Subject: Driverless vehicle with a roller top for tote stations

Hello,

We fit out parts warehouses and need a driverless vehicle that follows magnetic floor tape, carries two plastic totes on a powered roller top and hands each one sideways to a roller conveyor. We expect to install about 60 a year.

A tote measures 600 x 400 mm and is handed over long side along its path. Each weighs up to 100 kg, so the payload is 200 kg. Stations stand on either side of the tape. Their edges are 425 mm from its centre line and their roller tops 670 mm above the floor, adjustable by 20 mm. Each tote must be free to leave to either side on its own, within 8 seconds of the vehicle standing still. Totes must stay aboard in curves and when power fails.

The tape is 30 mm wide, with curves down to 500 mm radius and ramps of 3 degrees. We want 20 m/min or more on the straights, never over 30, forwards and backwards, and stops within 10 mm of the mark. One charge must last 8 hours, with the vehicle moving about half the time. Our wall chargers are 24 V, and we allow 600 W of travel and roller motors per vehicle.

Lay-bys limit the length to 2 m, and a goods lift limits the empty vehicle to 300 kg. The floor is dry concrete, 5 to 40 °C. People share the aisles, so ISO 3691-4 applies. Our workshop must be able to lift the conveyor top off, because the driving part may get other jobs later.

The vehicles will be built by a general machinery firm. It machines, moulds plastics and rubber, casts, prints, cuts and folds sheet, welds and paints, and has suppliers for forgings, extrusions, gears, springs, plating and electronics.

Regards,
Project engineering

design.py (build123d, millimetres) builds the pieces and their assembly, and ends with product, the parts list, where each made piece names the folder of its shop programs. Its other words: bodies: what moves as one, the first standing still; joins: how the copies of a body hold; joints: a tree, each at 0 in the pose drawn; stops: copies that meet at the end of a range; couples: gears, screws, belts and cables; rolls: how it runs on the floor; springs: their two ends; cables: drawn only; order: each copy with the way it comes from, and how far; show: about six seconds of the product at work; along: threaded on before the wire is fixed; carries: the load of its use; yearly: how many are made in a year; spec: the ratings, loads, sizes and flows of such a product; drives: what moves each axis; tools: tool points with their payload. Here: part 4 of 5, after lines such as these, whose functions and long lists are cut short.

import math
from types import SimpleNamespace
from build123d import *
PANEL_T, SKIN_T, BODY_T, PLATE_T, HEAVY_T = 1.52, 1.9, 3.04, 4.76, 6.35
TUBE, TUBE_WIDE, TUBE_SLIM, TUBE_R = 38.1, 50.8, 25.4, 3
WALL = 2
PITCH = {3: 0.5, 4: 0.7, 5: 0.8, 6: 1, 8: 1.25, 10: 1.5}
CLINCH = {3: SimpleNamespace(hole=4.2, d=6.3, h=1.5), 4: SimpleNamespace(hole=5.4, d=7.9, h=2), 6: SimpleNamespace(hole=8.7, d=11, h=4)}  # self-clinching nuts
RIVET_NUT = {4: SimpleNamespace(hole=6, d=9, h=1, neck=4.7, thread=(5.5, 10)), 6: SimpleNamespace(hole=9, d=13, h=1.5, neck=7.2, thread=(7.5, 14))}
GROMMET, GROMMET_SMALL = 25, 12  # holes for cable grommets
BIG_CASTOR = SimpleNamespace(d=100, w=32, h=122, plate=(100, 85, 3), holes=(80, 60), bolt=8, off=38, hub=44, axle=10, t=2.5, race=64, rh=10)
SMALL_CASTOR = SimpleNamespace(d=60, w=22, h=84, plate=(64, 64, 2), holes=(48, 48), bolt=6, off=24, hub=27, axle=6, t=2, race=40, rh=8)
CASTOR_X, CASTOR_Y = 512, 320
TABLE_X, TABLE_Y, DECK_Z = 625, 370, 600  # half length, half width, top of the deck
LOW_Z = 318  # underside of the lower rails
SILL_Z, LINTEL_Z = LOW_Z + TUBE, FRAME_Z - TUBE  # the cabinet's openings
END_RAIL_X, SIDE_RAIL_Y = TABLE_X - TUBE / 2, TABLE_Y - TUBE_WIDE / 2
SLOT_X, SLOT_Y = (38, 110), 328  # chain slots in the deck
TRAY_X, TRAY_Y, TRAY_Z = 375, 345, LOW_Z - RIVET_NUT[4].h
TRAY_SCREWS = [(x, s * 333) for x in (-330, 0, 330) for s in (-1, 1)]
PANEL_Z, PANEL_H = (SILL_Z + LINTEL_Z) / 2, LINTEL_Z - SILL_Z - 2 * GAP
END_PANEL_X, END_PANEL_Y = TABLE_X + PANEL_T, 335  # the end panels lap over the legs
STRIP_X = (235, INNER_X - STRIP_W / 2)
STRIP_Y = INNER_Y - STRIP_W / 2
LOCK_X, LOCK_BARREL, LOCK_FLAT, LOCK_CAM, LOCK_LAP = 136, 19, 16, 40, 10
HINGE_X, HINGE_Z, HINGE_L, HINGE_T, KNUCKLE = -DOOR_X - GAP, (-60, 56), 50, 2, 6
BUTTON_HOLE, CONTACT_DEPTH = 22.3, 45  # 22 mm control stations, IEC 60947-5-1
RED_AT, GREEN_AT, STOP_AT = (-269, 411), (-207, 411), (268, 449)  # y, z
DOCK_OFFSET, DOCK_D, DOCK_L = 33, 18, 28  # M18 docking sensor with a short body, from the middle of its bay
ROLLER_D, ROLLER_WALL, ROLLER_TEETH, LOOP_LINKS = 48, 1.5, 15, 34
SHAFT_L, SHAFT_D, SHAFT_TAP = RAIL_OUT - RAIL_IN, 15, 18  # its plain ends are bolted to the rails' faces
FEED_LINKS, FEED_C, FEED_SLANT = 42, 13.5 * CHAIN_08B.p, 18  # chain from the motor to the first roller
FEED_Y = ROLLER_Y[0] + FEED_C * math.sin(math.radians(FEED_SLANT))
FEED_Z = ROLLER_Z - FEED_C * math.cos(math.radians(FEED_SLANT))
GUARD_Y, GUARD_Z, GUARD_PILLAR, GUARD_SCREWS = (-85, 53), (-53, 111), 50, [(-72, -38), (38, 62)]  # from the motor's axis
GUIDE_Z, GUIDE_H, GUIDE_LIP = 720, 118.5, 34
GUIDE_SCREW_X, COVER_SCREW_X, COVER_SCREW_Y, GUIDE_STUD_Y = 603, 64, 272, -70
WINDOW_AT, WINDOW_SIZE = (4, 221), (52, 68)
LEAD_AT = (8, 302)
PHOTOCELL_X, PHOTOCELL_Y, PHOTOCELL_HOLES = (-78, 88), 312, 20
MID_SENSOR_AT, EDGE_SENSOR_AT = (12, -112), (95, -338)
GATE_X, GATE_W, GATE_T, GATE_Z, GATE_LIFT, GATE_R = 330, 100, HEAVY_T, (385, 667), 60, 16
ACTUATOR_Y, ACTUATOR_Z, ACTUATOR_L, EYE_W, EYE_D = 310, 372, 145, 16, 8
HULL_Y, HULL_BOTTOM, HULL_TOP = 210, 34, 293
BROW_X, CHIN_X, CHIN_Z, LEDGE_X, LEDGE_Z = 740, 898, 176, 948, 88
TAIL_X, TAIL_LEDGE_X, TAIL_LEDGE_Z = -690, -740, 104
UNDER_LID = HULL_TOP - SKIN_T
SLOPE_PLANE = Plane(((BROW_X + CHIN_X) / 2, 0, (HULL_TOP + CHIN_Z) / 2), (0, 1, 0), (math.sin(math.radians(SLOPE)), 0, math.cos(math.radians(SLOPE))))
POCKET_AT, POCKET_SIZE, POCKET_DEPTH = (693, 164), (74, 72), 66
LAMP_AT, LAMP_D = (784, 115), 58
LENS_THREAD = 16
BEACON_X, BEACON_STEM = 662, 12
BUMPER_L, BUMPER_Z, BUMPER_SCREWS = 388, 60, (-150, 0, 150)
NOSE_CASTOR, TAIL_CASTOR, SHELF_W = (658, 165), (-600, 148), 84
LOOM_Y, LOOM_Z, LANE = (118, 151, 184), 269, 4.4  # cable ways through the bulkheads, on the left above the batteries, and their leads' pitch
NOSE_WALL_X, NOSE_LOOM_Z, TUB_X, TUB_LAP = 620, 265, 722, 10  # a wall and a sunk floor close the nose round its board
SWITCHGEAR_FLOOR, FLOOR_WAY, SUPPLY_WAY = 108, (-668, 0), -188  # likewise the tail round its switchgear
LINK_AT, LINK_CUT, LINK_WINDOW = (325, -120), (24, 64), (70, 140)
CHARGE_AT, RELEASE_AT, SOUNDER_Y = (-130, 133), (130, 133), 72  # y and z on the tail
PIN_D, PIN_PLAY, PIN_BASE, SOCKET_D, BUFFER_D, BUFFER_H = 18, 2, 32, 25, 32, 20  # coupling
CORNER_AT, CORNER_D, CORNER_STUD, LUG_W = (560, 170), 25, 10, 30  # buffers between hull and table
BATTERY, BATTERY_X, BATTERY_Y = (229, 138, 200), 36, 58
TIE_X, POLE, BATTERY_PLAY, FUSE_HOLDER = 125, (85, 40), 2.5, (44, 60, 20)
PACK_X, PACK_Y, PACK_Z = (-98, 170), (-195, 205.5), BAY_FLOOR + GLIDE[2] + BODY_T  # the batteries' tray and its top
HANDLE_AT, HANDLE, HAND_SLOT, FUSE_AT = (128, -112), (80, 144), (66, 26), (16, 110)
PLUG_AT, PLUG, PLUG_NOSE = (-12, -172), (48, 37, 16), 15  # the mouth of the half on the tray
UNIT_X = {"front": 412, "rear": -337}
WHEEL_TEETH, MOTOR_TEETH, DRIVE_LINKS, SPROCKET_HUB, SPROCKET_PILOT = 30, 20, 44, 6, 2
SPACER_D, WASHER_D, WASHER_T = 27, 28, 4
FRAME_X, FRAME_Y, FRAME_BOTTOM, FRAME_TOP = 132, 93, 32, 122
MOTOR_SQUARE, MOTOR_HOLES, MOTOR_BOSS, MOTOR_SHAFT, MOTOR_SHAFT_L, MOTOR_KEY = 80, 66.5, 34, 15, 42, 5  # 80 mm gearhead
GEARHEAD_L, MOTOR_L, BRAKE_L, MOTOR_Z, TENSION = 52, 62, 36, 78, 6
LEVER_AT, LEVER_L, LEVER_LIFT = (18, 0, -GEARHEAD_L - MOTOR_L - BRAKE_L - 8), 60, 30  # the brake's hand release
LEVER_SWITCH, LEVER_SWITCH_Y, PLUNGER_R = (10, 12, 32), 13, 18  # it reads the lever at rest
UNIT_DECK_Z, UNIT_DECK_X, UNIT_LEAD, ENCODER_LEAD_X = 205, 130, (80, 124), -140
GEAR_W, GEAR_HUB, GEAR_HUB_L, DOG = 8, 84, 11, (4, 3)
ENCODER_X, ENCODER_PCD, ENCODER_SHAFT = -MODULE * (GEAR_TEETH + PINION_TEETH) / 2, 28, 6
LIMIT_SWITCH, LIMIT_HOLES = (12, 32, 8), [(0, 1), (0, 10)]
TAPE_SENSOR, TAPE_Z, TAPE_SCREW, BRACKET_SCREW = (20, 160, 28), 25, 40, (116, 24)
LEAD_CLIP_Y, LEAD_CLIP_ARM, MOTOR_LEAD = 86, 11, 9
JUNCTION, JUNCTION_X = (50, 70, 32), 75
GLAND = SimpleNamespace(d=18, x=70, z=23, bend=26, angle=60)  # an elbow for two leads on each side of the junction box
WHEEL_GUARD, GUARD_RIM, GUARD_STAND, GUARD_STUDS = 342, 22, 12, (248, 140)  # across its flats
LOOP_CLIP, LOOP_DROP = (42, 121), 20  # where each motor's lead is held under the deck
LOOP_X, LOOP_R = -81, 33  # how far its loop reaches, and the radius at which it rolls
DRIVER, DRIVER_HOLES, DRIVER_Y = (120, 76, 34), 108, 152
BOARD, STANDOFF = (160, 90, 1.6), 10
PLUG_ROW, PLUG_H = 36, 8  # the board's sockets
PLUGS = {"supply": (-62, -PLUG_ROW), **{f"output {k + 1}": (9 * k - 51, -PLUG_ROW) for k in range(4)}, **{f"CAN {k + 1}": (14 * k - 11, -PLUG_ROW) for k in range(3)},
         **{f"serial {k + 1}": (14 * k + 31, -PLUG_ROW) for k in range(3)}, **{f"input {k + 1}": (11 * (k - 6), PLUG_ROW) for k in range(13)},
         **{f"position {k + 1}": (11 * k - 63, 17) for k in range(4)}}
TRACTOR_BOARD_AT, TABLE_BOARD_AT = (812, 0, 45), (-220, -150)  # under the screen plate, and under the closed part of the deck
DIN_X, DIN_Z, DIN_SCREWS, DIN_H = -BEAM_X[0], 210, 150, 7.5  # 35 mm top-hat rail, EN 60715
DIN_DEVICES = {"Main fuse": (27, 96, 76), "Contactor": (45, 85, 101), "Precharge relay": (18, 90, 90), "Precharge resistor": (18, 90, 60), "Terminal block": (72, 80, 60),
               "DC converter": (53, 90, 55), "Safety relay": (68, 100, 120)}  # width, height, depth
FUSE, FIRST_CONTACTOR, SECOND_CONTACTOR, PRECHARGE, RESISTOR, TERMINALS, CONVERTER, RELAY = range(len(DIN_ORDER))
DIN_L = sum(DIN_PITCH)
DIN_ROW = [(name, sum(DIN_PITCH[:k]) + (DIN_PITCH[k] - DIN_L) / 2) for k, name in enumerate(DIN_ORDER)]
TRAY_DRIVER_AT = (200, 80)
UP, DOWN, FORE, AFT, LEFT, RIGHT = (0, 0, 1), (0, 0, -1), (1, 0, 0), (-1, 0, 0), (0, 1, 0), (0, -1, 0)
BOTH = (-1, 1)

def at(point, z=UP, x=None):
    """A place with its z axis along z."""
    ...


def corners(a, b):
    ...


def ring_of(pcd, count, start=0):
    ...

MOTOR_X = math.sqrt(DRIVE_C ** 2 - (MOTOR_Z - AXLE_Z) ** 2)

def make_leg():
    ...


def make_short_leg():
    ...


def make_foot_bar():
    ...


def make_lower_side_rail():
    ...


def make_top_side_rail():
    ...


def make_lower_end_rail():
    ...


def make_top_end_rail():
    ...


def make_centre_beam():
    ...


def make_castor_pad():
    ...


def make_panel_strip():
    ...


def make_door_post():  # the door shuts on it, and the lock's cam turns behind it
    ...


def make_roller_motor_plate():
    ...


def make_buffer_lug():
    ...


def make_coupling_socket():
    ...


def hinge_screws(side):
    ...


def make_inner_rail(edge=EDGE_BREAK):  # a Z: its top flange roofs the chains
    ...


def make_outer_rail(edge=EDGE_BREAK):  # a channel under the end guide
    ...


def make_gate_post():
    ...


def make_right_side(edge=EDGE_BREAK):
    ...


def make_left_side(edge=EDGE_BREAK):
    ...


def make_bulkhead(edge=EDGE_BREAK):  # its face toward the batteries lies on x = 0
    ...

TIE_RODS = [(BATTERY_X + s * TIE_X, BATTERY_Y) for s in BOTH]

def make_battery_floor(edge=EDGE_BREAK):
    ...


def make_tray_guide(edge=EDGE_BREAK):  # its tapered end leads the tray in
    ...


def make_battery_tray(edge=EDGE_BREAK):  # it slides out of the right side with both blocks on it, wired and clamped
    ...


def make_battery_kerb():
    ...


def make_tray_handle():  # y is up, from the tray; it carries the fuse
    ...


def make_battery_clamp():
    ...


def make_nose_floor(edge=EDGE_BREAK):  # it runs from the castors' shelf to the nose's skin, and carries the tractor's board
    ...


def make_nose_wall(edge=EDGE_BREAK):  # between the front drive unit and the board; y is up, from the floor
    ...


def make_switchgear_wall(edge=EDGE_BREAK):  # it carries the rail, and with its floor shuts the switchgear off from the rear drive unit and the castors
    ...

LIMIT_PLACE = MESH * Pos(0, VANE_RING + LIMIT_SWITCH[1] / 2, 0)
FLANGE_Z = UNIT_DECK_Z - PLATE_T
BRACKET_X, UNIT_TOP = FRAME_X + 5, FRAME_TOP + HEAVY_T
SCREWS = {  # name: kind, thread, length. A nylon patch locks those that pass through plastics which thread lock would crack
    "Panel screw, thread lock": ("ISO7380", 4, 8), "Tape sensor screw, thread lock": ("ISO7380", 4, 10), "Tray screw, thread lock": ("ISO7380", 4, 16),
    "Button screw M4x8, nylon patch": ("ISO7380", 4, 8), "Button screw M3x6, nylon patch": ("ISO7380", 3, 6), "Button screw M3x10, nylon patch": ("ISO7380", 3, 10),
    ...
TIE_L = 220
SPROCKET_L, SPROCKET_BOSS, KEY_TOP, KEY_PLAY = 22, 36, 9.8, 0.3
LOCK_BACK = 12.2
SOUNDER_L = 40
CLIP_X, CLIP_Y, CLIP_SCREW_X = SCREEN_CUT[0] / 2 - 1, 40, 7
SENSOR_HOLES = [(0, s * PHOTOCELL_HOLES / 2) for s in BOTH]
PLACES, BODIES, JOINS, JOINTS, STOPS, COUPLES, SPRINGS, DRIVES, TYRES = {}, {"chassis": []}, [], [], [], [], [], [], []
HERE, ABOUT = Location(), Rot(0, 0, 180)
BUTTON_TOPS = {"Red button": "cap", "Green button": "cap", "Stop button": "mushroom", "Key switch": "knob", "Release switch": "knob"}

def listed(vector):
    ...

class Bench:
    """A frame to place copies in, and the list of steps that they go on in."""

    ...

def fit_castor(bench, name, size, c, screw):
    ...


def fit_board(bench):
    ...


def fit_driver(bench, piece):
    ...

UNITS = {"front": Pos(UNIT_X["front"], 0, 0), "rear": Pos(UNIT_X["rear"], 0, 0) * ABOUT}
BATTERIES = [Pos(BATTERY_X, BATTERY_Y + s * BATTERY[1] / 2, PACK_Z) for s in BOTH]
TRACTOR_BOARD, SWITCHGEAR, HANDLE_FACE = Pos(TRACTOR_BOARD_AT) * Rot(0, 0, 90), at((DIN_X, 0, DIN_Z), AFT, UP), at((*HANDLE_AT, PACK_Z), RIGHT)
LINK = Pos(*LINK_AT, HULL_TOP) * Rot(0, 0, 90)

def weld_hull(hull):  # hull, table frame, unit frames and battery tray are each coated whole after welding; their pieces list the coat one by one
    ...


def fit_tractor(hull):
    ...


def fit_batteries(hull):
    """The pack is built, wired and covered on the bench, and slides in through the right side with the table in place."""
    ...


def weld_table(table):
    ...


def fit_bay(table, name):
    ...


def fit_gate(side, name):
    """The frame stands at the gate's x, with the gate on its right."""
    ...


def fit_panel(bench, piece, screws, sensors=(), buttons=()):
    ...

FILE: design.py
def fit_door(side):
    door = side.aside()
    door.put("Door", HERE, body="door")
    lock = door.moved(Pos(LOCK_X, 0, 0))
    barrel, plug = lock.unit(("Lock barrel", "Lock plug"), HERE, UP, 20, ("door", "door lock"))
    lock.screws("Barrel nut", [(0, 0)], -PANEL_T, "door", DOWN, 20)
    for z in HINGE_Z:
        door.unit(("Hinge fixed leaf", "Hinge door leaf"), Pos(HINGE_X, z, 0), UP, 20, ("chassis", "door"))
    door.screws("Hinge screw, thread lock", hinge_screws(1), HINGE_T, "door")
    side.mount("door", door, UP, 40)
    side.screws("Hinge screw, thread lock", hinge_screws(-1), HINGE_T)
    side.put("Lock cam", Pos(LOCK_X, 0, 0), DOWN, 2 * TABLE_Y, "door lock")
    side.screws("Panel screw, thread lock", [(LOCK_X, 0)], -LOCK_BACK - 2, "door lock", DOWN, 2 * TABLE_Y)
    side.joint("door lock", "hinge", "door", (LOCK_X, 0, 0), UP, range=[0, 90], holds_by=[barrel, plug])
    side.joint("door", "hinge", "chassis", (HINGE_X, 0, KNUCKLE / 2), (0, -1, 0), range=[0, 180], after={"door lock": 90}, holds_by="hand")


def fit_sensor(bench, pieces, foot, length=10):
    bench.unit(pieces, HERE, UP, 20)
    bench.screws(f"Cap screw M3x{length}, nylon patch", SENSOR_HOLES, foot, travel=25)


def fit_table(table):
    for turn, name in ((HERE, "front"), (ABOUT, "rear")):
        half = table.moved(turn)
        fit_bay(half, name)
        half.grommet("Beam grommet", Pos(0, LEAD_AT[1], DECK_Z))
        half.grommet("Tube grommet", at((0, LEAD_AT[1], LINTEL_Z), DOWN))
        half.put(f"{name.title()} guide", Pos(TABLE_X, 0, GUIDE_Z), UP, 130)
        half.screws("Flange bolt M6x12, thread lock", [(GUIDE_SCREW_X, s * COVER_SCREW_Y) for s in BOTH], GUIDE_Z)
        fit_sensor(half.moved(Pos(*EDGE_SENSOR_AT, DECK_Z) * Rot(0, 0, 90)), ("Edge sensor",), 6)
    table.screws("Panel screw, thread lock", [(GUIDE_SCREW_X, GUIDE_STUD_Y)], GUIDE_Z)
    table.put("Chain cover", Pos(0, 0, GUIDE_Z), UP, 130)
    table.put("Centre guide", Pos(0, 0, GUIDE_Z + SKIN_T), UP, 50)
    for x, z, photocell_x in zip((-COVER_SCREW_X, COVER_SCREW_X), (GUIDE_Z + SKIN_T, GUIDE_Z), PHOTOCELL_X):
        table.screws("Flange bolt M6x12, thread lock", [(x, s * COVER_SCREW_Y) for s in BOTH], z)
        for s in BOTH:
            fit_sensor(table.moved(Pos(photocell_x, s * PHOTOCELL_Y, z)), ("Photocell",), 5, 12 if z > GUIDE_Z else 10)
    fit_sensor(table.moved(Pos(*MID_SENSOR_AT, GUIDE_Z)), ("Load sensor", "Load sensor cap"), 6)
    for s in BOTH:
        table.grommet("Lead grommet", Pos(LEAD_AT[0], s * LEAD_AT[1], GUIDE_Z))
    for turn, hand in ((HERE, "right"), (ABOUT, "left")):
        side = table.moved(turn)
        for s in BOTH:
            end = "front" if side.way((s, 0, 0))[0] > 0 else "rear"
            fit_gate(side.moved(Pos(s * GATE_X, 0, 0)), f"{end} {hand} gate")
            x, y, _ = side.point((s * CASTOR_X, -CASTOR_Y, 0))
            fit_castor(table.moved(Pos(x, y, BIG_CASTOR.h)), f"{end} {hand} castor", "Big", BIG_CASTOR, "Castor screw, thread lock")
    tray = table.aside().moved(Pos(0, 0, TRAY_Z))
    tray.put("Electrical tray", HERE)
    fit_board(tray.moved(Pos(*TABLE_BOARD_AT, 0)))
    for s in BOTH:
        fit_driver(tray.moved(Pos(s * TRAY_DRIVER_AT[0], TRAY_DRIVER_AT[1], 0)), "Roller motor driver")
    table.mount("electrical tray", tray, DOWN, 340)
    table.screws("Tray screw, thread lock", TRAY_SCREWS, TRAY_Z - BODY_T, way=DOWN)


def close_table(table):
    table.put("Link plug", LINK, snap=["Link socket-1"])
    table.lead_in((0, 0, 50), (-LINK_AT[0], 0, 15), (0, -400, 0))  # through the door's opening
    right = table.moved(at((0, -TABLE_Y, PANEL_Z), RIGHT))
    fit_panel(right, "Front side panel", STRIP_X, [GATE_X])
    fit_panel(right, "Rear side panel", [-x for x in STRIP_X], [-GATE_X])
    fit_door(right)
    fit_panel(table.moved(at((0, TABLE_Y, PANEL_Z), LEFT, AFT)), "Left panel", [s * x for x in STRIP_X for s in BOTH], [-GATE_X, GATE_X])
    fit_panel(table.moved(at((END_PANEL_X, 0, PANEL_Z), FORE)), "Button panel", (-STRIP_Y, STRIP_Y), buttons=[(RED_AT, "Red button"), (GREEN_AT, "Green button"), (STOP_AT, "Stop button")])
    fit_panel(table.moved(at((-END_PANEL_X, 0, PANEL_Z), AFT, RIGHT)), "Back panel", (-STRIP_Y, STRIP_Y), buttons=[(STOP_AT, "Stop button")])


def lay_out():
    vehicle, table, pins = Bench(), Bench(), [(s * END_RAIL_X, 0) for s in BOTH]
    weld_hull(vehicle)
    fit_tractor(vehicle)
    weld_table(table)
    fit_table(table)
    vehicle.screws("Buffer", pins, LOW_Z - BUFFER_H, travel=90)
    # The springs press the hull up with 750 N; its own 1000 N and the corner buffers' 600 N keep it on its castors, and level under a sideways thrust.
    vehicle.mount("table", table, UP, 400)  # it stands on its own castors and floats 10 mm each way between the buffers, but is listed with the chassis
    vehicle.screws("Buffer", pins, SILL_Z, travel=30)
    vehicle.screws("End washer", pins, SILL_Z + BUFFER_H)
    vehicle.screws("End bolt, thread lock", pins, SILL_Z + BUFFER_H + WASHER_T)
    close_table(vehicle)
    fit_batteries(vehicle)
    return vehicle.steps


ORDER = lay_out()


# Cables: each runs from point to point, and takes its corners at a little over three diameters' radius

CABLES = []
RED_LEAD, BLACK_LEAD, GREY_LEAD = "red rubber", "black rubber", "grey rubber"  # supplies are pairs of single cores: 6 mm2 at 6 across, 4 mm2 at 5; all other leads are sheathed


def cable(d, finish, *points, frame=HERE, bodies=("chassis", "chassis"), split=0, tied=math.inf):
    """The first body holds the points before the index split, the second the rest. From the index tied on, it follows a drive motor's lead and takes that one's bends, the widest in the loop."""
    way = [(frame * Pos(p)).position for p in points]
    runs = [(b - a).normalized() for a, b in zip(way, way[1:])]
    through = [(0, way[0], runs[0])]
    for k, (corner, a, b) in enumerate(zip(way[1:], runs, runs[1:]), 1):
        radius = 3.2 * d if k < tied else 3.2 * MOTOR_LEAD if k <= split - LOOP_HELD else LOOP_R
        cut = radius * math.tan(math.radians(a.get_angle(b)) / 2)
        through += [(k, corner - a * cut, a), (k, corner + b * cut, b)]
    through.append((len(runs), way[-1], runs[-1]))
    CABLES.append({"d": d, "finish": finish, "through": [[bodies[k >= split], listed(p), listed(run)] for k, p, run in through]})


def socket(board, name, height):
    """Straight up out of one of a board's sockets."""
    top = (board * Pos(*PLUGS[name], STANDOFF + BOARD[2] + PLUG_H)).position
    return [tuple(top), (top.X, top.Y, height)]


def loop(s, k):
    """Down through a unit's deck and past the clip, round a U that rolls in the wheel guard as the unit swivels, and into the gland; lead 1 is tied outside lead 0."""
    out, clip_z, gland_z = 7.6 * k, FLANGE_Z - LOOP_DROP - MOTOR_LEAD / 2 - 1, UNIT_TOP + GLAND.z
    y, mouth = LOOP_CLIP[1] + out, Pos(GLAND.x - GLAND.bend, JUNCTION[1] / 2, gland_z) * Rot(0, 0, GLAND.angle) * Pos(GLAND.bend + 2.5 - 7 * k, 0, 0)
    points = [(UNIT_LEAD[0], y, clip_z), (10, y, clip_z), (LOOP_X - out, y + 9, 178), (LOOP_X - out, 64 - out, 147), *[(mouth * Pos(0, ahead, 0)).position for ahead in (20 - 3 * k, 0)]]
    return [(x, s * y, z) for x, y, z in points]


LOOP_HELD, UNIT_LEFT = 3, {"front": 1, "rear": -1}  # how many of a loop's points stay with the hull; each unit's side toward the loom


def wire_drive_unit(name, frame):
    rocker, end, z, low = f"{name} rocker", DRIVER[0] / 2 - 12, UNIT_TOP + MOTOR_LEAD / 2 + 1, UNIT_TOP + 6
    box_y, box_front, back = JUNCTION[1] / 2, JUNCTION_X + JUNCTION[0] / 2, FRAME_Y - HEAVY_T - GEARHEAD_L - MOTOR_L - BRAKE_L
    sensor_x, sensor_z, on_rocker = BRACKET_X + BODY_T + TAPE_SENSOR[0] / 2, TAPE_Z + TAPE_SENSOR[2], {"frame": frame, "bodies": (rocker, rocker)}
    for d, finish, s, k in ((MOTOR_LEAD, BLACK_LEAD, 1, 0), (MOTOR_LEAD, BLACK_LEAD, -1, 0), (4, GREY_LEAD, -UNIT_LEFT[name], 1)):  # each motor with its Hall sensors and brake; the tape sensors
        x, y, _ = loop(s, k)[0]
        cable(d, finish, (end, y, 233), (x, y, 233), *loop(s, k), frame=frame, bodies=("chassis", rocker), split=2 + LOOP_HELD, tied=1)
    for s, start in zip(BOTH, ([(MOTOR_X, -box_y, z)], [(66, box_y, z), (66, 72, z), (-MOTOR_X, 50, z)])):
        cable(MOTOR_LEAD, BLACK_LEAD, *start, (-s * MOTOR_X, s * 126, z), (-s * MOTOR_X, s * 126, MOTOR_Z - 20), (-s * MOTOR_X, -s * back, MOTOR_Z - 20), **on_rocker)
    switch_y, switch_z = 25 - back, MOTOR_Z - LEVER_SWITCH_Y
    rising = [(MOTOR_X + LEVER_AT[0] + LEVER_SWITCH[0] / 2, switch_y, switch_z), (124, switch_y, switch_z), (124, 104, 100), (112, 104, low)]
    for s, to_box in zip(BOTH, ([(112, -12, low), (box_front, -12, low)], [(-112, 56, low), (-90, 38, low), (25, 38, low), (36, 26, low), (box_front - JUNCTION[0], 26, low)])):  # lever switches
        cable(3, GREY_LEAD, *[(-s * x, s * y, height) for x, y, height in rising], *to_box, **on_rocker)
    cable(4, GREY_LEAD, (box_front, 0, low), (sensor_x, 0, low), (sensor_x, 0, sensor_z), **on_rocker)
    cable(4, GREY_LEAD, (box_front - JUNCTION[0], -26, low), (40, -26, low), (10, -45, low), (-sensor_x, -45, low), (-sensor_x, -45, sensor_z), **on_rocker)
    cable(4, GREY_LEAD, (ENCODER_X - 19, 0, 185), (ENCODER_LEAD_X, 0, 185), (ENCODER_LEAD_X, 0, 223), (ENCODER_LEAD_X, -140, 223), (-end, -140, 223), frame=frame)
    for finish, x, y, z in ((RED_LEAD, -114, 120, 215), (BLACK_LEAD, -121, 127, 215), (GREY_LEAD, -114, 150, 230)):  # supply; CAN, enable and brake release; from driver to driver
        cable(5, finish, (-end, -y, z), (x, -y, z), (x, y, z), (-end, y, z), frame=frame)


def terminal(k, side, across, depth):
    """Where a lead enters the top (side 1) or the bottom of the k-th device on the rail."""
    name, y = DIN_ROW[k]
    return DIN_X - depth, y + across, DIN_Z + side * DIN_DEVICES[name][1] / 2


def leaving(point, z):
    return [point, (*point[:2], z)]


def jumper(d, finish, start, end, z):
    cable(d, finish, *leaving(start, z), *leaving(end, z)[::-1])


def lane(way, k):
    """The y and z of the k-th of nine leads in a cable way: three rows of three, from the lowest."""
    return LOOM_Y[way] + (k % 3 - 1) * LANE, LOOM_Z + (k // 3 - 1) * LANE


def riser(x, way, k, z):
    """From the height z straight into a lane."""
    return [(x, lane(way, k)[0], z), (x, *lane(way, k))]


def out_of_nose(way, k, z):
    """From the height z up the nose's wall, and through it into a lane."""
    x, (y, top) = NOSE_WALL_X + 17 + k // 3 * LANE, lane(way, k)
    return [(x, y, z), (x, y, top + NOSE_LOOM_Z - LOOM_Z), (NOSE_WALL_X - 10, y, top + NOSE_LOOM_Z - LOOM_Z), (NOSE_WALL_X - 40, y, top)]


def down_the_side(way, k, z):
    """Out of a lane, through the switchgear's wall and down the left of the rail to the height z; each lead keeps to a depth of its own."""
    (y, top), side = lane(way, k), LOOM_Y[2]
    if LOOM_Y[way] == side:
        x = DIN_X - 16 - k * LANE
        return [(x, y, top), (x, y, z)]
    x = DIN_X - 16 - (11 + k // 3 * 3 - k % 3) * LANE
    return [(x, y, top), (x, side, top), (x, side, z)]


def to_rail(way, k, device):
    """Out of a lane, and up into a device on the rail."""
    points = down_the_side(way, k, 146)
    return [*points, *leaving(terminal(device, -1, 12, DIN_X - points[0][0]), 146)[::-1]]


DRIVER_TOP = UNIT_DECK_Z + DRIVER[2]


def wire_power():
    (left, right), (near, far), z = [BATTERY_X + s * POLE[0] for s in BOTH], [p.position.Y - POLE[1] for p in BATTERIES], PACK_Z + BATTERY[2] + 12
    (plug_x, plug_y), plug_z, way = PLUG_AT, PACK_Z + PLUG[2] / 2, -LOOM_Y[1]
    fuse_x, fuse_y, fuse_z = (HANDLE_FACE * Pos(*FUSE_AT, PLATE_T + FUSE_HOLDER[2] / 2)).position
    # on the tray
    cable(6, BLACK_LEAD, (right, far - 5, z), (right, 18, z), (left, 18, z), (left, near + 5, z))
    cable(6, RED_LEAD, (right, near - 5, z), (right, fuse_y, z), (fuse_x, fuse_y, 215), (fuse_x, fuse_y, fuse_z + FUSE_HOLDER[1] / 2))
    cable(6, RED_LEAD, (fuse_x, fuse_y, fuse_z - FUSE_HOLDER[1] / 2), (fuse_x, fuse_y, 105), (66, fuse_y, 105), (66, fuse_y, 60), (100, -165, 58), (75, plug_y - 8, plug_z), (plug_x + PLUG[0], plug_y - 8, plug_z))
    cable(6, BLACK_LEAD, (left, far - 5, z), (left, 55, z), (-72, 20, z), (-72, -94, z), (-30, -94, 200), (60, -94, 200), (60, -100, plug_z + 2), (62, plug_y + 8, plug_z), (plug_x + PLUG[0], plug_y + 8, plug_z))
    # from the plug to the switchgear, with slack to lay the plug aside
    for s, finish, depth, end, low in ((-1, RED_LEAD, 22, terminal(FUSE, -1, 8, 32), 140), (1, BLACK_LEAD, 44, terminal(TERMINALS, -1, -30, 44), 128)):
        y, side = plug_y + s * 8, SUPPLY_WAY + s * 3.5
        cable(6, finish, (plug_x + PLUG_NOSE - PLUG[0], y, plug_z), (-85, y, plug_z), (-85, y, 90), (10, way + s * 20, LOOM_Z), (-90, way + s * 4, LOOM_Z), (-440, way + s * 4, LOOM_Z),
              (-510, side, LOOM_Z), (DIN_X - depth, side, LOOM_Z), (DIN_X - depth, side, low), *leaving(end, low)[::-1])
    # on the rail; the precharge branch runs from between the contactors through its relay and the resistor to the drive rail
    for d, start, end, z in ((6, (FUSE, 1, -6, 24), (FIRST_CONTACTOR, 1, 0, 24), 278), (6, (FIRST_CONTACTOR, -1, 0, 24), (SECOND_CONTACTOR, -1, 0, 24), 147),
                             (6, (SECOND_CONTACTOR, 1, 0, 24), (TERMINALS, 1, -24, 24), 278), (6, (FUSE, 1, 6, 46), (TERMINALS, 1, -24, 46), 278),
                             (4, (SECOND_CONTACTOR, -1, 0, 60), (PRECHARGE, -1, 0, 60), 151), (4, (PRECHARGE, 1, 0, 40), (RESISTOR, 1, 0, 18), 269), (4, (RESISTOR, -1, 0, 30), (TERMINALS, -1, -16, 30), 151)):
        jumper(d, RED_LEAD, terminal(*start), terminal(*end), z)
    for start, end, z in (((TERMINALS, 1, 30, 46), (CONVERTER, 1, -4, 44), 270), ((CONVERTER, 1, 14, 40), (RELAY, 1, -10, 40), 275), ((FIRST_CONTACTOR, 1, 0, 84), (RELAY, 1, -10, 84), 275),
                          ((SECOND_CONTACTOR, 1, 0, 76), (RELAY, 1, -10, 76), 275), ((PRECHARGE, 1, 0, 68), (RELAY, 1, -10, 68), 275)):  # logic supply; coils and mirror contacts
        jumper(4, GREY_LEAD, terminal(*start), terminal(*end), z)
    # to the drivers, the table's link and the charging socket
    for s, finish in zip(BOTH, (BLACK_LEAD, RED_LEAD)):
        z, (x, y) = LOOM_Z + s * 2.7, LINK_AT
        starts = [[*leaving(terminal(TERMINALS, 1, across, 24 + s * 4), z), (-523 - across / 2, DIN_ROW[TERMINALS][1] + across, z)] for across in (-5.6, 0, 5.6)]
        cable(5, finish, *starts[0], (-436, LOOM_Y[0] - 2.7, z), (x + s * 6, LOOM_Y[0] - 2.7, z), (x + s * 6, y + 16, z), (x + s * 6, y + 16, HULL_TOP))
        for start, (turn_x, lane_y), unit in zip(starts[1:], ((-440, LOOM_Y[0] + 2.7), (-436, 135)), UNIT_X.values()):
            cable(5, finish, *start, (turn_x, lane_y, z), (unit - 40 + s * 4, lane_y, z), (unit - 40 + s * 4, lane_y, DRIVER_TOP))
        cable(5, finish, (TAIL_X + 26, CHARGE_AT[0] + s * 5, CHARGE_AT[1] + 3), (-630 - s * 5, CHARGE_AT[0] + s * 5, CHARGE_AT[1] + 3), (-630 - s * 5, 0, 126), *leaving(terminal(TERMINALS, -1, 8 + s * 7, 40), 126)[::-1])


def wire_unit_safety():
    """From each drive unit to the safety relay: its drivers' enable, its brake levers' switches and its swivel's limit switch."""
    front, rear = UNIT_X.values()
    into_loom = lambda k, x, z: [(x, lane(1, k)[0], z), (x - 30, *lane(1, k)), *to_rail(1, k, RELAY)]
    over_rail = lambda k, x, z: [(x, lane(0, k)[0], z), (-505, *lane(0, k)), *leaving(terminal(RELAY, 1, lane(0, k)[0] - DIN_ROW[RELAY][1], 18), lane(0, k)[1])[::-1]]
    ways = {"front": ([*riser(front - 40, 1, 0, DRIVER_TOP), *to_rail(1, 0, RELAY)], [(340, 130, 250), *into_loom(1, 300, 250)], into_loom(2, 260, 256)),
            "rear": ([*leaving((rear - 40, 150, DRIVER_TOP), 256), (-430, 150, 256), *over_rail(8, -480, 250)], over_rail(7, -480, 250), [(-420, -72, 256), *over_rail(6, -480, 250)])}
    for name, (enable, levers, limit) in ways.items():
        placed = lambda points: [tuple((UNITS[name] * Pos(p)).position) for p in points]
        hanging, switch = placed(loop(UNIT_LEFT[name], 1)), placed((LIMIT_PLACE * Pos(0, LIMIT_SWITCH[1] / 2 + y, z)).position for y, z in ((0, 209), (22, 209), (22, 256)))
        fixed = [*levers[::-1], (*hanging[0][:2], 250)]
        cable(4, GREY_LEAD, *enable)
        cable(4, GREY_LEAD, *fixed, *hanging, bodies=("chassis", f"{name} rocker"), split=len(fixed) + LOOP_HELD, tied=len(fixed))
        cable(4, GREY_LEAD, *switch, *limit)

def wire_controls():
    board, (x, y), front, rear, edge_y = TRACTOR_BOARD, LINK_AT, UNIT_X["front"], UNIT_X["rear"], 100
    switch_z, switch_x = UNDER_LID - POCKET_DEPTH - CONTACT_DEPTH, TAIL_X + SKIN_T + CONTACT_DEPTH
    nose_stop, nose_select, nose_slow = ([(CHIN_X + 24 + u, v, LEDGE_Z), (CHIN_X + 24 + u, v, z), (875, 4 * v, z)] for u, v, z in ((1.3, 2.2, BUMPER_Z), (-2.6, 0, 66), (1.3, -2.2, BUMPER_Z)))
    (way_x, way_y), hole_x = FLOOR_WAY, TAIL_X - 24
    tail_stop, tail_select, tail_slow = ([(hole_x - u, v, TAIL_LEDGE_Z), (hole_x - u, v, low), (way_x + u, way_y + v, low), (way_x + u, way_y + v, z)]
                                         for u, v, low, z in ((1.3, 2.2, 71, 127), (-2.6, 0, 76, 137), (1.3, -2.2, 71, 132)))
    tail_edge = [(TAIL_LEDGE_X, edge_y, BUMPER_Z), (way_x + 1.3, edge_y, BUMPER_Z), (way_x + 1.3, way_y + 6.6, BUMPER_Z), (way_x + 1.3, way_y + 6.6, 122)]
    # from the nose to the safety relay: stop button, edge, stop zone, zone select, and the board's monitor, direction and docking request
    for way, k, start in ((1, 7, leaving((POCKET_AT[0], -POCKET_AT[1] - 13, UNDER_LID - CONTACT_DEPTH), 162)), (1, 8, [(LEDGE_X, -edge_y, BUMPER_Z), *leaving((740, -edge_y, BUMPER_Z), 156)]),
                          (1, 5, [*nose_stop, (875, 100, 121)]), (1, 4, [*nose_select, (869, 80, 126)]),
                          (1, 3, socket(board, "input 1", 150)), (2, 5, socket(board, "output 1", 133)), (2, 7, socket(board, "output 2", 154))):
        cable(4, GREY_LEAD, *start, *out_of_nose(way, k, start[-1][2]), *to_rail(way, k, RELAY))
    cable(4, GREY_LEAD, (x, y, HULL_TOP), (x, y, 280), (x, 100, 280), (x, lane(1, 6)[0], 280), (x - 40, *lane(1, 6)), *to_rail(1, 6, RELAY))  # the table's buttons
    # rear edge, rear stop zone and zone select, the charging socket's pilot and the brake release, likewise
    for start, across, depth, z in ((tail_edge, -26, 78, 122), (tail_stop, -26, 68, 127), (tail_select, -26, 90, 137),
                                    ([(TAIL_X + 26, CHARGE_AT[0], CHARGE_AT[1] - 6), (-640, CHARGE_AT[0], 117), (-610, -80, 117)], -26, 24, 117),
                                    ([(switch_x, RELEASE_AT[0] - 5, RELEASE_AT[1] + 13)], -16, 80, RELEASE_AT[1] + 13)):
        cable(4, GREY_LEAD, *start, *leaving(terminal(RELAY, -1, across, depth), z)[::-1])
    # brake release: from a live way through its key switch to the rear drivers, and on to the front ones
    low = RELEASE_AT[1] - 13
    cable(4, GREY_LEAD, *leaving(terminal(TERMINALS, -1, 30, 38), 135), (-586, RELEASE_AT[0] - 5, low), (switch_x, RELEASE_AT[0] - 5, low))
    cable(4, GREY_LEAD, *riser(rear - 40, 2, 0, DRIVER_TOP), *down_the_side(2, 0, low), (-610, RELEASE_AT[0] + 5, low), (switch_x, RELEASE_AT[0] + 5, low))
    cable(4, GREY_LEAD, *riser(rear + 40, 2, 0, DRIVER_TOP), *riser(front - 40, 2, 0, DRIVER_TOP)[::-1])
    # key switch, logic supply and the rear slow zone
    cable(4, GREY_LEAD, *leaving((POCKET_AT[0], POCKET_AT[1] + 13, switch_z), 164), *out_of_nose(2, 3, 164), *to_rail(2, 3, CONVERTER))
    cable(4, GREY_LEAD, *socket(board, "supply", 144), *out_of_nose(2, 4, 144), *to_rail(2, 4, CONVERTER))
    cable(4, GREY_LEAD, *socket(board, "input 12", 149), *out_of_nose(2, 8, 149), *down_the_side(2, 8, 132), (-596, 100, 132), *tail_slow[::-1])
    # buses and signals
    cable(4, GREY_LEAD, *socket(board, "CAN 1", 111), *out_of_nose(1, 0, 111), (550, *lane(1, 0)), (550, y - 20, 275), (x, y - 20, 275), (x, y - 20, HULL_TOP))
    cable(4, GREY_LEAD, *socket(board, "CAN 2", 116), *out_of_nose(2, 1, 116), *riser(rear + 44, 2, 1, DRIVER_TOP)[::-1])
    cable(4, GREY_LEAD, *socket(board, "CAN 3", 106), *out_of_nose(1, 1, 106), *riser(front + 40, 1, 1, DRIVER_TOP)[::-1])
    cable(4, GREY_LEAD, *socket(board, "serial 1", 160), (BEACON_X, 0, 235), (BEACON_X, 0, HULL_TOP - 14))
    cable(4, GREY_LEAD, *socket(board, "serial 2", 130), *[tuple(SLOPE_PLANE.from_local_coords((45, 0, z))) for z in (-70, SKIN_T - 34)])
    cable(4, GREY_LEAD, *socket(board, "serial 3", 101), *leaving((NOSE_CASTOR[0], 0, SMALL_CASTOR.h), 101)[::-1])
    cable(4, GREY_LEAD, *socket(board, "input 13", 84), (875, -125, 84), *nose_slow[::-1])
    cable(4, GREY_LEAD, *socket(board, "output 3", 139), *leaving((NOSE_CASTOR[0], SOUNDER_Y, SMALL_CASTOR.h + SOUNDER_L), 139)[::-1])
    cable(4, GREY_LEAD, *socket(board, "output 4", 105), (LAMP_AT[0], -120, LAMP_AT[1] + 4), (LAMP_AT[0], 30 - HULL_Y, LAMP_AT[1] + 4))
    half = [(HULL_Y - 30, LAMP_AT[1] - 5), (160, LAMP_AT[1] - 5), (130, 92)]
    cable(4, GREY_LEAD, *[(LAMP_AT[0] + 4, -y, z) for y, z in half], *[(LAMP_AT[0] + 4, y, z) for y, z in half[::-1]])  # from lamp to lamp


def wire_table():
    board, (x, y), hood, top = Pos(*TABLE_BOARD_AT, TRAY_Z), LINK_AT, HULL_TOP + 68, TRAY_Z + DRIVER[2]
    driver_x, driver_side, motor_back = TRAY_DRIVER_AT[0], TRAY_DRIVER_AT[1] - DRIVER[1] / 2, GEARHEAD_L + MOTOR_L + BRAKE_L - TUBE_WIDE / 2
    contact_x, gearbox, dock_y, z = TABLE_X - CONTACT_DEPTH, ACTUATOR_Y - 18, TABLE_Y - DOCK_L, TRAY_Z + 8

    def from_board(d, finish, name, height, *points):
        """Up out of a socket, and along the cabinet at one height for as long as the points have only x and y."""
        cable(d, finish, *socket(board, name, height), *[(*p, height)[:3] for p in points])

    # from the plug's hood, with slack to lift it off
    from_board(5.5, GREY_LEAD, "supply", 356, (-250, -232), (240, -232), (280, y - 32, 395), (x, y - 32, 395), (x, y - 32, hood))
    from_board(4, GREY_LEAD, "CAN 1", 352, (-200, -215), (225, -215), (270, y - 20, 395), (x, y - 20, 395), (x, y - 20, hood))
    cable(6, BLACK_LEAD, (x, y + 20, hood), (x, y + 20, 400), (driver_x + 35, -10, 400), (driver_x + 35, -10, z), (driver_x + 35, driver_side, z))
    cable(6, BLACK_LEAD, (x, y + 6, hood), (x, y + 6, 415), (driver_x - 10, -20, 415), (driver_x - 10, -20, z), (-driver_x, -20, z), (-driver_x, driver_side, z))
    cable(4, GREY_LEAD, (contact_x, STOP_AT[0], STOP_AT[1] - 13), (550, STOP_AT[0], STOP_AT[1] - 13), (550, -20, 400), (x + 8, y + 32, 400), (x + 8, y + 32, hood))
    cable(4, GREY_LEAD, (-contact_x, -STOP_AT[0], STOP_AT[1] - 13), (-540, -STOP_AT[0], STOP_AT[1] - 13), (-540, y - 6, 440), (x - 6, y - 6, 440), (x - 6, y - 6, hood))
    cable(4, GREY_LEAD, (contact_x, GREEN_AT[0], GREEN_AT[1] + 13), (540, GREEN_AT[0], GREEN_AT[1] + 13), (400, y - 8, 400), (x + 6, y - 8, 400), (x + 6, y - 8, hood))
    # from the board and the drivers
    for s, plug, height in zip(BOTH, ("CAN 2", "CAN 3"), (358, 352)):
        from_board(4, GREY_LEAD, plug, height, (-120 + s * 5, -170 - s * 6), (-120 + s * 5, -50), (s * 170, 0, 340), (s * 170, driver_side, 340))
        cable(7.5, BLACK_LEAD, (s * (driver_x + 40), TRAY_DRIVER_AT[1], top), (s * (driver_x + 40), TRAY_DRIVER_AT[1], FEED_Z), (s * (driver_x + 40), -s * FEED_Y, FEED_Z), (s * motor_back, -s * FEED_Y, FEED_Z))
    gate_z = ACTUATOR_Z + 25
    gates = {(-1, -1): [(366, [(-330, -200)]), (356, [(-322, -200)])], (-1, 1): [(372, [(-320, -160), (-320, 200)]), (362, [(-312, -160), (-312, 200)])],
             (1, 1): [(378, [(140, -150), (140, 200)]), (370, [(132, -150), (132, 240)])], (1, -1): [(366, [(-180, -245), (240, -245)]), (362, [(-180, -173), (240, -253)])]}
    for k, ((i, j), ways) in enumerate(gates.items(), 1):  # each actuator's motor, and its position feedback
        for (d, name, aside), (height, by) in zip(((4, f"output {k}", 0), (3, f"position {k}", 8)), ways):
            gate_x = i * (GATE_X - aside) + j * 15
            from_board(d, GREY_LEAD, name, height, *by, (gate_x, j * 260, gate_z), (gate_x, j * gearbox, gate_z))
    for plug, height, (i, j), by in ((1, 384, (-1, -1), []), (2, 384, (-1, 1), [(-275, 180)]), (10, 384, (1, 1), [(-187, -60), (200, 210)]), (13, 384, (1, -1), [(290, -200)])):
        dock_x = i * GATE_X - j * DOCK_OFFSET
        from_board(3, GREY_LEAD, f"input {plug}", height, *by, (dock_x, j * 220), (dock_x, j * 260, PANEL_Z), (dock_x, j * dock_y, PANEL_Z))
    from_board(4, GREY_LEAD, "input 12", 390, (110, -45), (470, -45, 378), (540, RED_AT[0], RED_AT[1] - 13), (contact_x, RED_AT[0], RED_AT[1] - 13))
    (edge_x, edge_y), eye_z = EDGE_SENSOR_AT, DECK_Z + 14
    on_deck = [(SLOT_X[1] - 6, 180), (SLOT_X[1] - 6, 180, DECK_Z + 8), (SLOT_X[1] + 4, 150, DECK_Z + 1.5), (SLOT_X[1] + 4, -285, DECK_Z + 1.5)]  # the front one lies along the chain slot
    for s, finish, plug, height, by in ((1, GREY_LEAD, 11, 396, on_deck), (-1, BLACK_LEAD, 3, 390, [(-edge_x, 318)])):
        from_board(3, finish, f"input {plug}", height, *by, (s * edge_x, -s * 318, eye_z), (s * edge_x, s * (edge_y + 6), eye_z))
    for plug, height, (i, j) in ((4, 396, (-1, 1)), (5, 402, (1, 1)), (6, 414, (-1, -1)), (8, 402, (1, -1))):
        cell_x, hole_x, hole_y = PHOTOCELL_X[i > 0] - i * 6.5, LEAD_AT[0] + 2 * i, j * LEAD_AT[1]
        from_board(2.5, BLACK_LEAD, f"input {plug}", height, (3 * i, hole_y), (3 * i, hole_y, 620), (hole_x, hole_y, 690), (hole_x, hole_y, 730),
                   (hole_x + 28 * i, hole_y + j * 30, 726), (cell_x - 14 * i, j * PHOTOCELL_Y, 726), (cell_x, j * PHOTOCELL_Y, 726))
    load_x, load_y = MID_SENSOR_AT
    from_board(2.5, BLACK_LEAD, "input 7", 408, (0, 4 - LEAD_AT[1]), (0, 4 - LEAD_AT[1], 625), (load_x, -WINDOW_AT[1] + 20, 680), (load_x, -WINDOW_AT[1] + 20, 726), (load_x, load_y - 20, 726))


for unit_name, unit_frame in UNITS.items():
    wire_drive_unit(unit_name, unit_frame)
wire_power()
wire_unit_safety()
wire_controls()
wire_table()


# Materials and finishes

ORANGE, ZINC, BLACK = "#f0561a paint", "zinc steel", "black plastic"
S235, DC01, C45, AL5052 = "mild steel S235", "steel DC01", "steel C45", "aluminium 5052-H32"
MADE = {
    (S235, ORANGE): ["Leg", "Short leg", "Foot bar", "Lower side rail", "Top side rail", "Lower end rail", "Top end rail", "Centre beam", "Castor pad", "Panel strip", "Door post",
                     "Roller motor plate", "Coupling socket", "Inner rail", "Outer rail", "Gate post", "Right side", "Left side", "Bulkhead", "Battery floor", "Battery kerb",
                     "Battery tray", "Tray guide", "Tray handle", "Buffer lug",
                     "Battery clamp", "Front unit deck", "Rear unit deck", "Nose shelf", "Tail shelf", "Coupling beam", "Coupling pin"],
    (DC01, ORANGE): ["Deck", "Floor end", "Front side panel", "Rear side panel", "Left panel", "Button panel", "Back panel", "Door", "Front guide", "Rear guide",
                     "Chain cover", "Centre guide", "Gate collar", "Nose", "Tail", "Switch pocket", "Screen plate", "Tail hatch", "Chain guard",
                     "Nose floor", "Nose wall", "Switchgear wall"],
    ("structural steel S355", ORANGE): ["Gate"],
    (AL5052, ORANGE): ["Electrical tray", "Lid", "Side hatch"],
    (DC01, ZINC): ["Swivel vane"],
    (S235, "black paint"): ["Unit side plate", "Unit cross plate", "Unit top plate", "Axle tube", "Spring bridge"],
    (S235, ZINC): ["Motor guide bush", "Axle spacer", "Bearing spacer", "End washer", "Swivel sleeve", "Spring seat", "Wheel hub"],
    (C45, "blackened steel"): ["Axle", "Wheel sprocket", "Swivel column", "Rocker pin", "Swivel gear", "Rod stud", "Base stud"],
    ("acetal (POM)", BLACK): ["Right gate slide", "Left gate slide", "Encoder pinion"],
    (AL5052, "aluminium"): ["Sensor bracket"],
    (AL5052, "black paint"): ["Wheel guard"],
    ("TPU", "#e8c818 plastic"): ["Tread"],
    ("spring steel", "blackened steel"): ["Spring"],
    ("FR4", "green plastic"): ["Control board"]}


def male(d, z0, z1, pitch=None):
    return {"male": True, "d": d, "pitch": pitch or PITCH[d], "from": [0, 0, z0], "to": [0, 0, z1]}


def tapped(d, points, z0, z1, pitch=None):
    return [{"male": False, "d": d, "pitch": pitch or PITCH[d], "from": [x, y, z0], "to": [x, y, z1]} for x, y in points]


def tapped_across(d, points, x0, x1):
    return [{"male": False, "d": d, "pitch": PITCH[d], "from": [x0, y, z], "to": [x1, y, z]} for y, z in points]


def sold_as(name, *parts):
    """Each part: piece, material, finish, grams and, if it has any, threads."""
    return {piece: {"bought": name, "material": material, "finish": finish, "grams": grams, **({"threads": threads[0]} if threads else {})} for piece, material, finish, grams, *threads in parts}


def button(piece, name, finish, grams):
    return sold_as(name, (f"{piece} bezel", "zinc die-cast", "chrome", 25, [male(22, 0, -14, 1.5)]), (f"{piece} {BUTTON_TOPS[piece]}", "PC", finish, grams),
                   (f"{piece} contacts", "PA6", BLACK, 32, tapped(22, AXIS, 0, -16, 1.5)))


def screw_entry(kind, d, length):
    if kind == "DIN6921":
        return {"bought": f"hex flange bolt M{d} x {length}, class 8.8, zinc plated, DIN 6921", "material": "steel, class 8.8", "finish": ZINC, "grams": round({6: 5.4, 8: 10.8}[d] + 0.005 * d * d * length, 1),
                "threads": [male(d, min(-2 * PITCH[d], 2 * d + 6 - length), -length)]}
    if kind == "ISO4028":
        return {"bought": f"dog point set screw M{d} x {length}, 45H, ISO 4028", "material": "steel", "finish": "blackened steel", "grams": 4.3, "threads": [male(d, 0, DOG[1] - length)]}
    return {"bought": f"{kind} M{d}x{length}", "finish": ZINC}


PLANNED = {"Battery kerb": {"threads": tapped(6, TIE_RODS, HEAVY_T, 0)}}
AXIS = [(0, 0)]
MOTOR_THREADS = tapped(6, corners(MOTOR_HOLES, MOTOR_HOLES), 0, -14)
SPROCKET_THREAD = tapped_across(5, [(0, SPROCKET_L / 2)], SPROCKET_BOSS / 2, KEY_TOP)
PILLARS = {"Guard pillar": GUARD_PILLAR, "Wheel guard pillar": GUARD_STAND, "Clip pillar": LOOP_DROP}
GROMMETS = {"Deck grommet": (GROMMET, PLATE_T), "Bulkhead grommet": (GROMMET, BODY_T), "Tube grommet": (GROMMET, WALL), "Beam grommet": (GROMMET - 7, SKIN_T), "Lead grommet": (GROMMET_SMALL, SKIN_T),
            "Encoder grommet": (GROMMET_SMALL, PLATE_T), "Wall grommet": (GROMMET, PANEL_T)}
BOUGHT = {
    **{name: screw_entry(*size) for name, size in SCREWS.items()},
    "Lock nut": {"bought": "ISO7040 M6"}, "Jam nut": {"bought": "ISO4032 M6"}, "Tie rod": {"bought": f"ROD M6x{TIE_L}"},
    **{f"Clinch nut M{d}": {"bought": f"CLINCH M{d}"} for d in CLINCH},
    **{f"Rivet nut M{d}": {"bought": f"blind rivet nut M{d}, flat head, sheet 0.5-3, steel", "material": ZINC, "finish": ZINC, "grams": grams, "threads": tapped(d, AXIS, *[-z for z in RIVET_NUT[d].thread])} for d, grams in ((4, 1.4), (6, 4.3))},
    **sold_as("hardened dowel pin 12 m6 x 50, steel, ISO 8734", ("Stop dowel", "bearing steel 100Cr6", "ground steel", 44)),
    **sold_as(f"steel conveyor roller {ROLLER_D} x {ROLLER_WALL}, {SHAFT_L:.0f} between rails, double sprocket 08B-1 with {ROLLER_TEETH} teeth, on ball races, shaft {SHAFT_D} with plain M8 ends, 120 kg",
              ("Roller tube", "steel", ZINC, 850), ("Roller head", "steel", "blackened steel", 480), ("Roller cap", "PA6", BLACK, 60),
              ("Roller shaft", "steel", ZINC, 750, [*tapped(8, AXIS, 0, SHAFT_TAP), *tapped(8, AXIS, SHAFT_L, SHAFT_L - SHAFT_TAP)])),
    **sold_as("deep groove ball bearing 6204-2RS, 20 x 47 x 14, sealed on both sides and greased for life",
              ("Wheel bearing inner ring", "bearing steel 100Cr6", "ground steel", 33), ("Wheel bearing outer ring", "bearing steel 100Cr6", "ground steel", 73)),
    **{name: {"bought": f"rubber grommet for a {hole} mm hole, {round(2 * t) / 2:g} mm panel", "material": "rubber", "finish": "black rubber", "grams": hole / 8} for name, (hole, t) in GROMMETS.items()},
    **sold_as("brass board pillar M3 x 10, male-female", ("Standoff", "brass", "brass", 2, [male(3, 0, -6), *tapped(3, AXIS, STANDOFF, STANDOFF - 6)])),
    **{name: {"bought": f"steel hexagon pillar M4 x {length}, male-female", "material": "steel", "finish": ZINC, "grams": round(length / 3), "threads": [male(4, 0, -8), *tapped(4, AXIS, length, length - 8)]}
       for name, length in PILLARS.items()},
    **sold_as("panel nut M18 x 1", ("Sensor nut", "brass", "nickel", 8, tapped(DOCK_D, AXIS, 0, 4, 1))),
    **sold_as("panel nut M22x1.5, hexagon 27, 5 thick, brass", ("Ring nut", "brass", "nickel", 11, tapped(22, AXIS, 0, 5, 1.5))),
    **sold_as("panel nut M12 x 1", ("Stem nut", "brass", "nickel", 5, tapped(BEACON_STEM, AXIS, 0, 4, 1))),
    **sold_as("panel nut M19 x 1", ("Barrel nut", "steel", ZINC, 3, tapped(LOCK_BARREL, AXIS, 0, 3, 1))),
    **sold_as("single-direction axial ball bearing 10 x 24 x 9, type 51100", ("Thrust bearing shaft washer", "bearing steel 100Cr6", "ground steel", 12.6), ("Thrust bearing housing washer", "bearing steel 100Cr6", "ground steel", 7.4)),
    **sold_as("wrapped composite bush 40 x 44 x 20", ("Swivel bush", "mild steel strip with sintered bronze and PTFE lining", "tin-plated steel", 39)),
    **sold_as("wrapped composite bush 16 x 18 x 20", ("Rocker bush", "mild steel strip with sintered bronze and PTFE lining", "tin-plated steel", 8)),
    **sold_as("cellular polyurethane buffer ring 18.5 x 32 x 20, 450 N at 10 mm", ("Buffer", "foam", "black rubber", 4.2)),
    **sold_as(f"cellular polyurethane buffer {CORNER_D} x 30 on a steel base with an M6 stud, 150 N at 7 mm", ("Corner buffer", "foam", "black rubber", 14, [male(6, 0, -CORNER_STUD)])),
    **sold_as(f"roller chain 08B-1, {LOOP_LINKS} links with connecting link", ("Roller chain", "steel", "blackened steel", 300)),
    **sold_as(f"roller chain 08B-1, {FEED_LINKS} links with connecting link", ("Feed chain", "steel", "blackened steel", 370)),
    **sold_as(f"roller chain 06B-1, {DRIVE_LINKS} links with connecting link", ("Drive chain", "steel", "blackened steel", 172)),
    **sold_as(f"sprocket 08B-1, {ROLLER_TEETH} teeth, hardened, bore 15 with keyway", ("Feed sprocket", C45, "blackened steel", 240, SPROCKET_THREAD)),
    **sold_as(f"sprocket 06B-1, {MOTOR_TEETH} teeth, hardened, bore 15 with keyway", ("Drive sprocket", C45, "blackened steel", 220, SPROCKET_THREAD)),
    **sold_as("brushless gear motor 24 V 120 W, 80 mm frame, 30:1, 100 rpm, 9 N m, with Hall sensors and a 0.4 N m spring brake on the rotor, with a latching hand release and its monitoring switch",
              ("Drive motor", "aluminium", "black paint", 3000, MOTOR_THREADS), ("Motor shaft", "steel", "ground steel", 88), ("Brake lever", "steel", "red paint", 27), ("Brake lever switch", "PBT", BLACK, 8)),
    **sold_as("brushless gear motor 24 V 60 W, 80 mm frame, 40:1, 75 rpm, 6 N m, with Hall sensors and a 0.2 N m spring brake on the rotor", ("Roller motor", "aluminium", "black paint", 2600, MOTOR_THREADS), ("Roller motor shaft", "steel", "ground steel", 88)),
    **sold_as(f"electric linear actuator 24 V 0.8 A, 200 N, 30 mm/s, stroke {GATE_LIFT}, self-locking, with end switches and a 10 kilohm position feedback", ("Gate actuator", "aluminium", "aluminium", 380), ("Gate actuator rod", "stainless steel", "chrome", 90)),
    **sold_as("swivel castor 122 high, holes 80 x 60, polyurethane wheel 100 x 32, 180 kg", ("Big castor plate", "steel", ZINC, 295), ("Big castor fork", "steel", ZINC, 304), ("Big castor wheel", "polyurethane on nylon", "#c8281e plastic", 198)),
    **sold_as("swivel castor, top plate 64 x 64, 60 x 22 nylon, 80 kg", ("Small castor plate", "steel", ZINC, 90), ("Small castor fork", "steel", ZINC, 110), ("Small castor wheel", "PA6", BLACK, 55)),
    **sold_as("butt hinge 50 x 50 x 2, stainless steel, 3 screws a leaf", ("Hinge fixed leaf", "stainless steel 304", "stainless steel", 27), ("Hinge door leaf", "stainless steel 304", "stainless steel", 22)),
    **sold_as("quarter-turn cam lock 19 x 12, with detent", ("Lock barrel", "zinc die-cast", "black paint", 20, [male(LOCK_BARREL, 0, -12, 1)]), ("Lock plug", "zinc die-cast", "black paint", 12, tapped(4, AXIS, -LOCK_BACK - 1.8, 7.5 - LOCK_BACK))),
    **sold_as("cranked tongue 40 for a cam lock, square 7", ("Lock cam", "steel", ZINC, 12)),
    **button("Red button", "push button 22 mm, red, flush, 1 NC, 24 V 6 A", "red plastic", 3),
    **button("Green button", "push button 22 mm, green, flush, 1 NO, 24 V 6 A", "#0f7f78 plastic", 3),
    **button("Stop button", "emergency stop button 22 mm, 38 mm mushroom, twist release, 2 NC, 24 V 6 A", "red plastic", 14),
    **button("Key switch", "key switch 22 mm, two positions, 2 NO, 24 V 6 A", BLACK, 20),
    **button("Release switch", "key switch 22 mm, two positions, 1 NO and 1 NC, 24 V 6 A", BLACK, 20),
    **sold_as("panel buzzer 22 mm, 24 V 20 mA, 85 dB", ("Sounder", "PA6", BLACK, 25, [male(22, 0, -SOUNDER_L, 1.5)])),
    **sold_as("LED signal lamp 24 V 1 W, 58 mm, red or green by polarity, amber by turns", ("Lamp body", "ABS", "chrome", 22, [male(22, 0, -30, 1.5), *tapped(LENS_THREAD, AXIS, 2, -6, 1)]), ("Lamp lens", "PC", "#d8c8c0 plastic", 10, [male(LENS_THREAD, 2, -4, 1)])),
    **sold_as("charging socket 24 V 20 A, 2 poles and 2 pilot contacts, 22 mm", ("Charging socket", "PA6", BLACK, 30, [male(22, 0, -26, 1.5)])),
    **sold_as("photoelectric sensor M18, short body, 24 V 20 mA, PNP", ("Docking sensor", "PBT", BLACK, 25, [male(DOCK_D, 0, -DOCK_L, 1)])),
    **sold_as("optical data transceiver 24 V 1 W, RS-485, M12 stem", ("Transceiver", "ABS", BLACK, 110, [male(BEACON_STEM, 0, -14, 1)]), ("Transceiver lens", "PC", "#9098a0 plastic", 1)),
    **sold_as("touch screen panel 7 inch, 24 V 6 W, RS-485", ("Touch screen", "ABS", BLACK, 560), ("Touch screen glass", "glass", "#b9d3ee plastic", 50)),
    **sold_as("panel clip M4 for the touch screen", ("Screen clamp", "steel", ZINC, 6, tapped(4, [(CLIP_SCREW_X, 0)], -14, -20))),
    **sold_as("infrared obstacle sensor 24 V 2 W, 3 m, slow and stop zones in two sets, a zone select input, two stop outputs", ("Obstacle sensor", "ABS", "#5a463c plastic", 150), ("Obstacle sensor window", "PC", "#2a1c18 plastic", 11)),
    **sold_as(f"safety edge 24 V, {BUMPER_L} long, on an aluminium rail", ("Safety edge rail", "aluminium", "aluminium", 220, tapped_across(4, [(y, 0) for y in BUMPER_SCREWS], 0, 9)), ("Safety edge strip", "rubber EPDM", "black rubber", 190)),
    **sold_as("flat photoelectric sensor 24 V 15 mA, PNP", ("Photocell", "PBT", BLACK, 12)),
    **sold_as("photoelectric load sensor 24 V 20 mA, PNP", ("Load sensor", "PBT", BLACK, 18), ("Load sensor cap", "PC", "#d0d0d0 plastic", 3)),
    **sold_as("photoelectric sensor 12 x 30 x 21, 24 V 20 mA, PNP", ("Edge sensor", "PBT", BLACK, 14)),
    **sold_as("flat inductive proximity switch 12 x 32 x 8, 24 V 10 mA, 4 mm range, PNP, NO", ("Swivel limit switch", "PBT", BLACK, 10)),
    **sold_as("junction box with plug-in terminals and four cable glands, 24 V 15 A", ("Junction box", "ABS", "grey plastic", 90)),
    **sold_as(f"nylon cable clamp for a {MOTOR_LEAD} mm lead, M4", ("Cable clip", "PA6", BLACK, 0.7)),
    **sold_as("battery connector 50 A, 2 poles, for a panel", ("Battery plug", "PC", "red plastic", 35)),
    **sold_as("battery connector 50 A, 2 poles, for a lead", ("Supply plug", "PC", "red plastic", 35)),
    **sold_as("brushless motor driver 24 V 15 A, CAN, with its own logic supply, a two-channel enable input (safe torque off), direction and creep speed outputs, "
              "a brake output and a brake release input", ("Drive motor driver", "aluminium", "black paint", 300)),
    **sold_as("brushless motor driver 24 V 8 A, CAN, with a brake output", ("Roller motor driver", "aluminium", "black paint", 280)),
    **sold_as("heavy-duty connector socket, 16 poles 24 V 16 A, panel housing", ("Link socket", "aluminium", "grey paint", 190)),
    **sold_as("heavy-duty connector plug, 16 poles 24 V 16 A, hood with latches", ("Link plug", "PA6", "grey plastic", 130)),
    **sold_as("magnetic guide tape sensor, 16 points, 24 V 1 W, CAN", ("Tape sensor", "aluminium", "black paint", 160, tapped_across(4, [(s * TAPE_SCREW, TAPE_SENSOR[2] / 2) for s in BOTH], 0, 8))),
    **sold_as("RFID landmark reader 24 V 2 W, RS-485", ("RFID reader", "ABS", BLACK, 210)),
    **sold_as("absolute rotary encoder 38 mm, 12 bit, 24 V 0.5 W, CAN", ("Encoder body", "aluminium", "aluminium", 100, tapped(3, ring_of(ENCODER_PCD, 3, 180), 0, -8)), ("Encoder shaft", "stainless steel", "ground steel", 8)),
    **sold_as("sealed lead-acid battery 12 V 55 Ah, 229 x 138 x 213", ("Battery", "ABS", "#1c2c48 plastic", 17000)),
    **sold_as("self-adhesive EPDM foam tape 6 x 4, 1 m", ("Battery liner", "foam", "black rubber", 3)),
    **sold_as("self-adhesive nylon glide strip 25 x 1", ("Glide strip", "PA6", BLACK, 12)),
    **sold_as("self-adhesive nylon glide strip 25 x 1, punched", ("Punched glide strip", "PA6", BLACK, 12)),
    **sold_as("insulating boot for an 18 mm battery terminal", ("Terminal boot", "rubber", "black rubber", 3)),
    **sold_as("covered MIDI fuse holder with 50 A fuse, 58 V DC", ("Battery fuse", "PA6", BLACK, 55)),
    **sold_as(f"DIN rail 35 x 7.5, EN 60715, {DIN_L:g} long", ("DIN rail", "steel", ZINC, 120)),
    **sold_as("DIN rail fuse holder 14 x 51 with 40 A fuse, 32 V DC", ("Main fuse", "PA6", "white plastic", 110)),
    **sold_as("DIN rail contactor 24 V DC coil, 40 A, with mirror contact", ("Contactor", "PA6", "grey plastic", 540)),
    **sold_as("DIN rail relay 24 V DC coil, 6 A, force-guided contacts, 1 NO and 1 NC", ("Precharge relay", "PA6", "grey plastic", 90)),
    **sold_as("DIN rail precharge resistor 10 ohm 25 W", ("Precharge resistor", "PA6", "grey plastic", 60)),
    **sold_as("DIN rail configurable safety relay 24 V 6 W, 28 inputs, 8 outputs", ("Safety relay", "PA6", "yellow plastic", 340)),
    **sold_as("DIN rail DC-DC converter 24 V to 24 V 60 W, common negative", ("DC converter", "PC", "grey plastic", 210)),
    **sold_as("DIN rail fused distribution terminals 24 V 40 A", ("Terminal block", "PA6", "grey plastic", 210))}


def copies(name, piece):
    return [place * piece for place in PLACES[name]]


if __name__ == "__main__":
    assembly = Compound(children=[
        *copies("Leg", make_leg()),  # Leg
        *copies("Short leg", make_short_leg()),  # Short leg
        *copies("Foot bar", make_foot_bar()),  # Foot bar
        *copies("Lower side rail", make_lower_side_rail()),  # Lower side rail
        *copies("Top side rail", make_top_side_rail()),  # Top side rail
        *copies("Lower end rail", make_lower_end_rail()),  # Lower end rail
        *copies("Top end rail", make_top_end_rail()),  # Top end rail
        *copies("Centre beam", make_centre_beam()),  # Centre beam
        *copies("Castor pad", make_castor_pad()),  # Castor pad
        *copies("Panel strip", make_panel_strip()),  # Panel strip
        *copies("Door post", make_door_post()),  # Door post
        *copies("Roller motor plate", make_roller_motor_plate()),  # Roller motor plate
        *copies("Coupling socket", make_coupling_socket()),  # Coupling socket
        *copies("Inner rail", make_inner_rail()),  # Inner rail
        *copies("Outer rail", make_outer_rail()),  # Outer rail
        *copies("Gate post", make_gate_post()),  # Gate post
        *copies("Right side", make_right_side()),  # Right side
        *copies("Left side", make_left_side()),  # Left side
        *copies("Bulkhead", make_bulkhead()),  # Bulkhead
        *copies("Battery floor", make_battery_floor()),  # Battery floor
        *copies("Battery kerb", make_battery_kerb()),  # Battery kerb
        *copies("Battery tray", make_battery_tray()),  # Battery tray
        *copies("Tray guide", make_tray_guide()),  # Tray guide
        *copies("Tray handle", make_tray_handle()),  # Tray handle
        *copies("Nose floor", make_nose_floor()),  # Nose floor
        *copies("Nose wall", make_nose_wall()),  # Nose wall
        *copies("Switchgear wall", make_switchgear_wall()),  # Switchgear wall
        *copies("Buffer lug", make_buffer_lug()),  # Buffer lug
        *copies("Battery clamp", make_battery_clamp()),  # Battery clamp
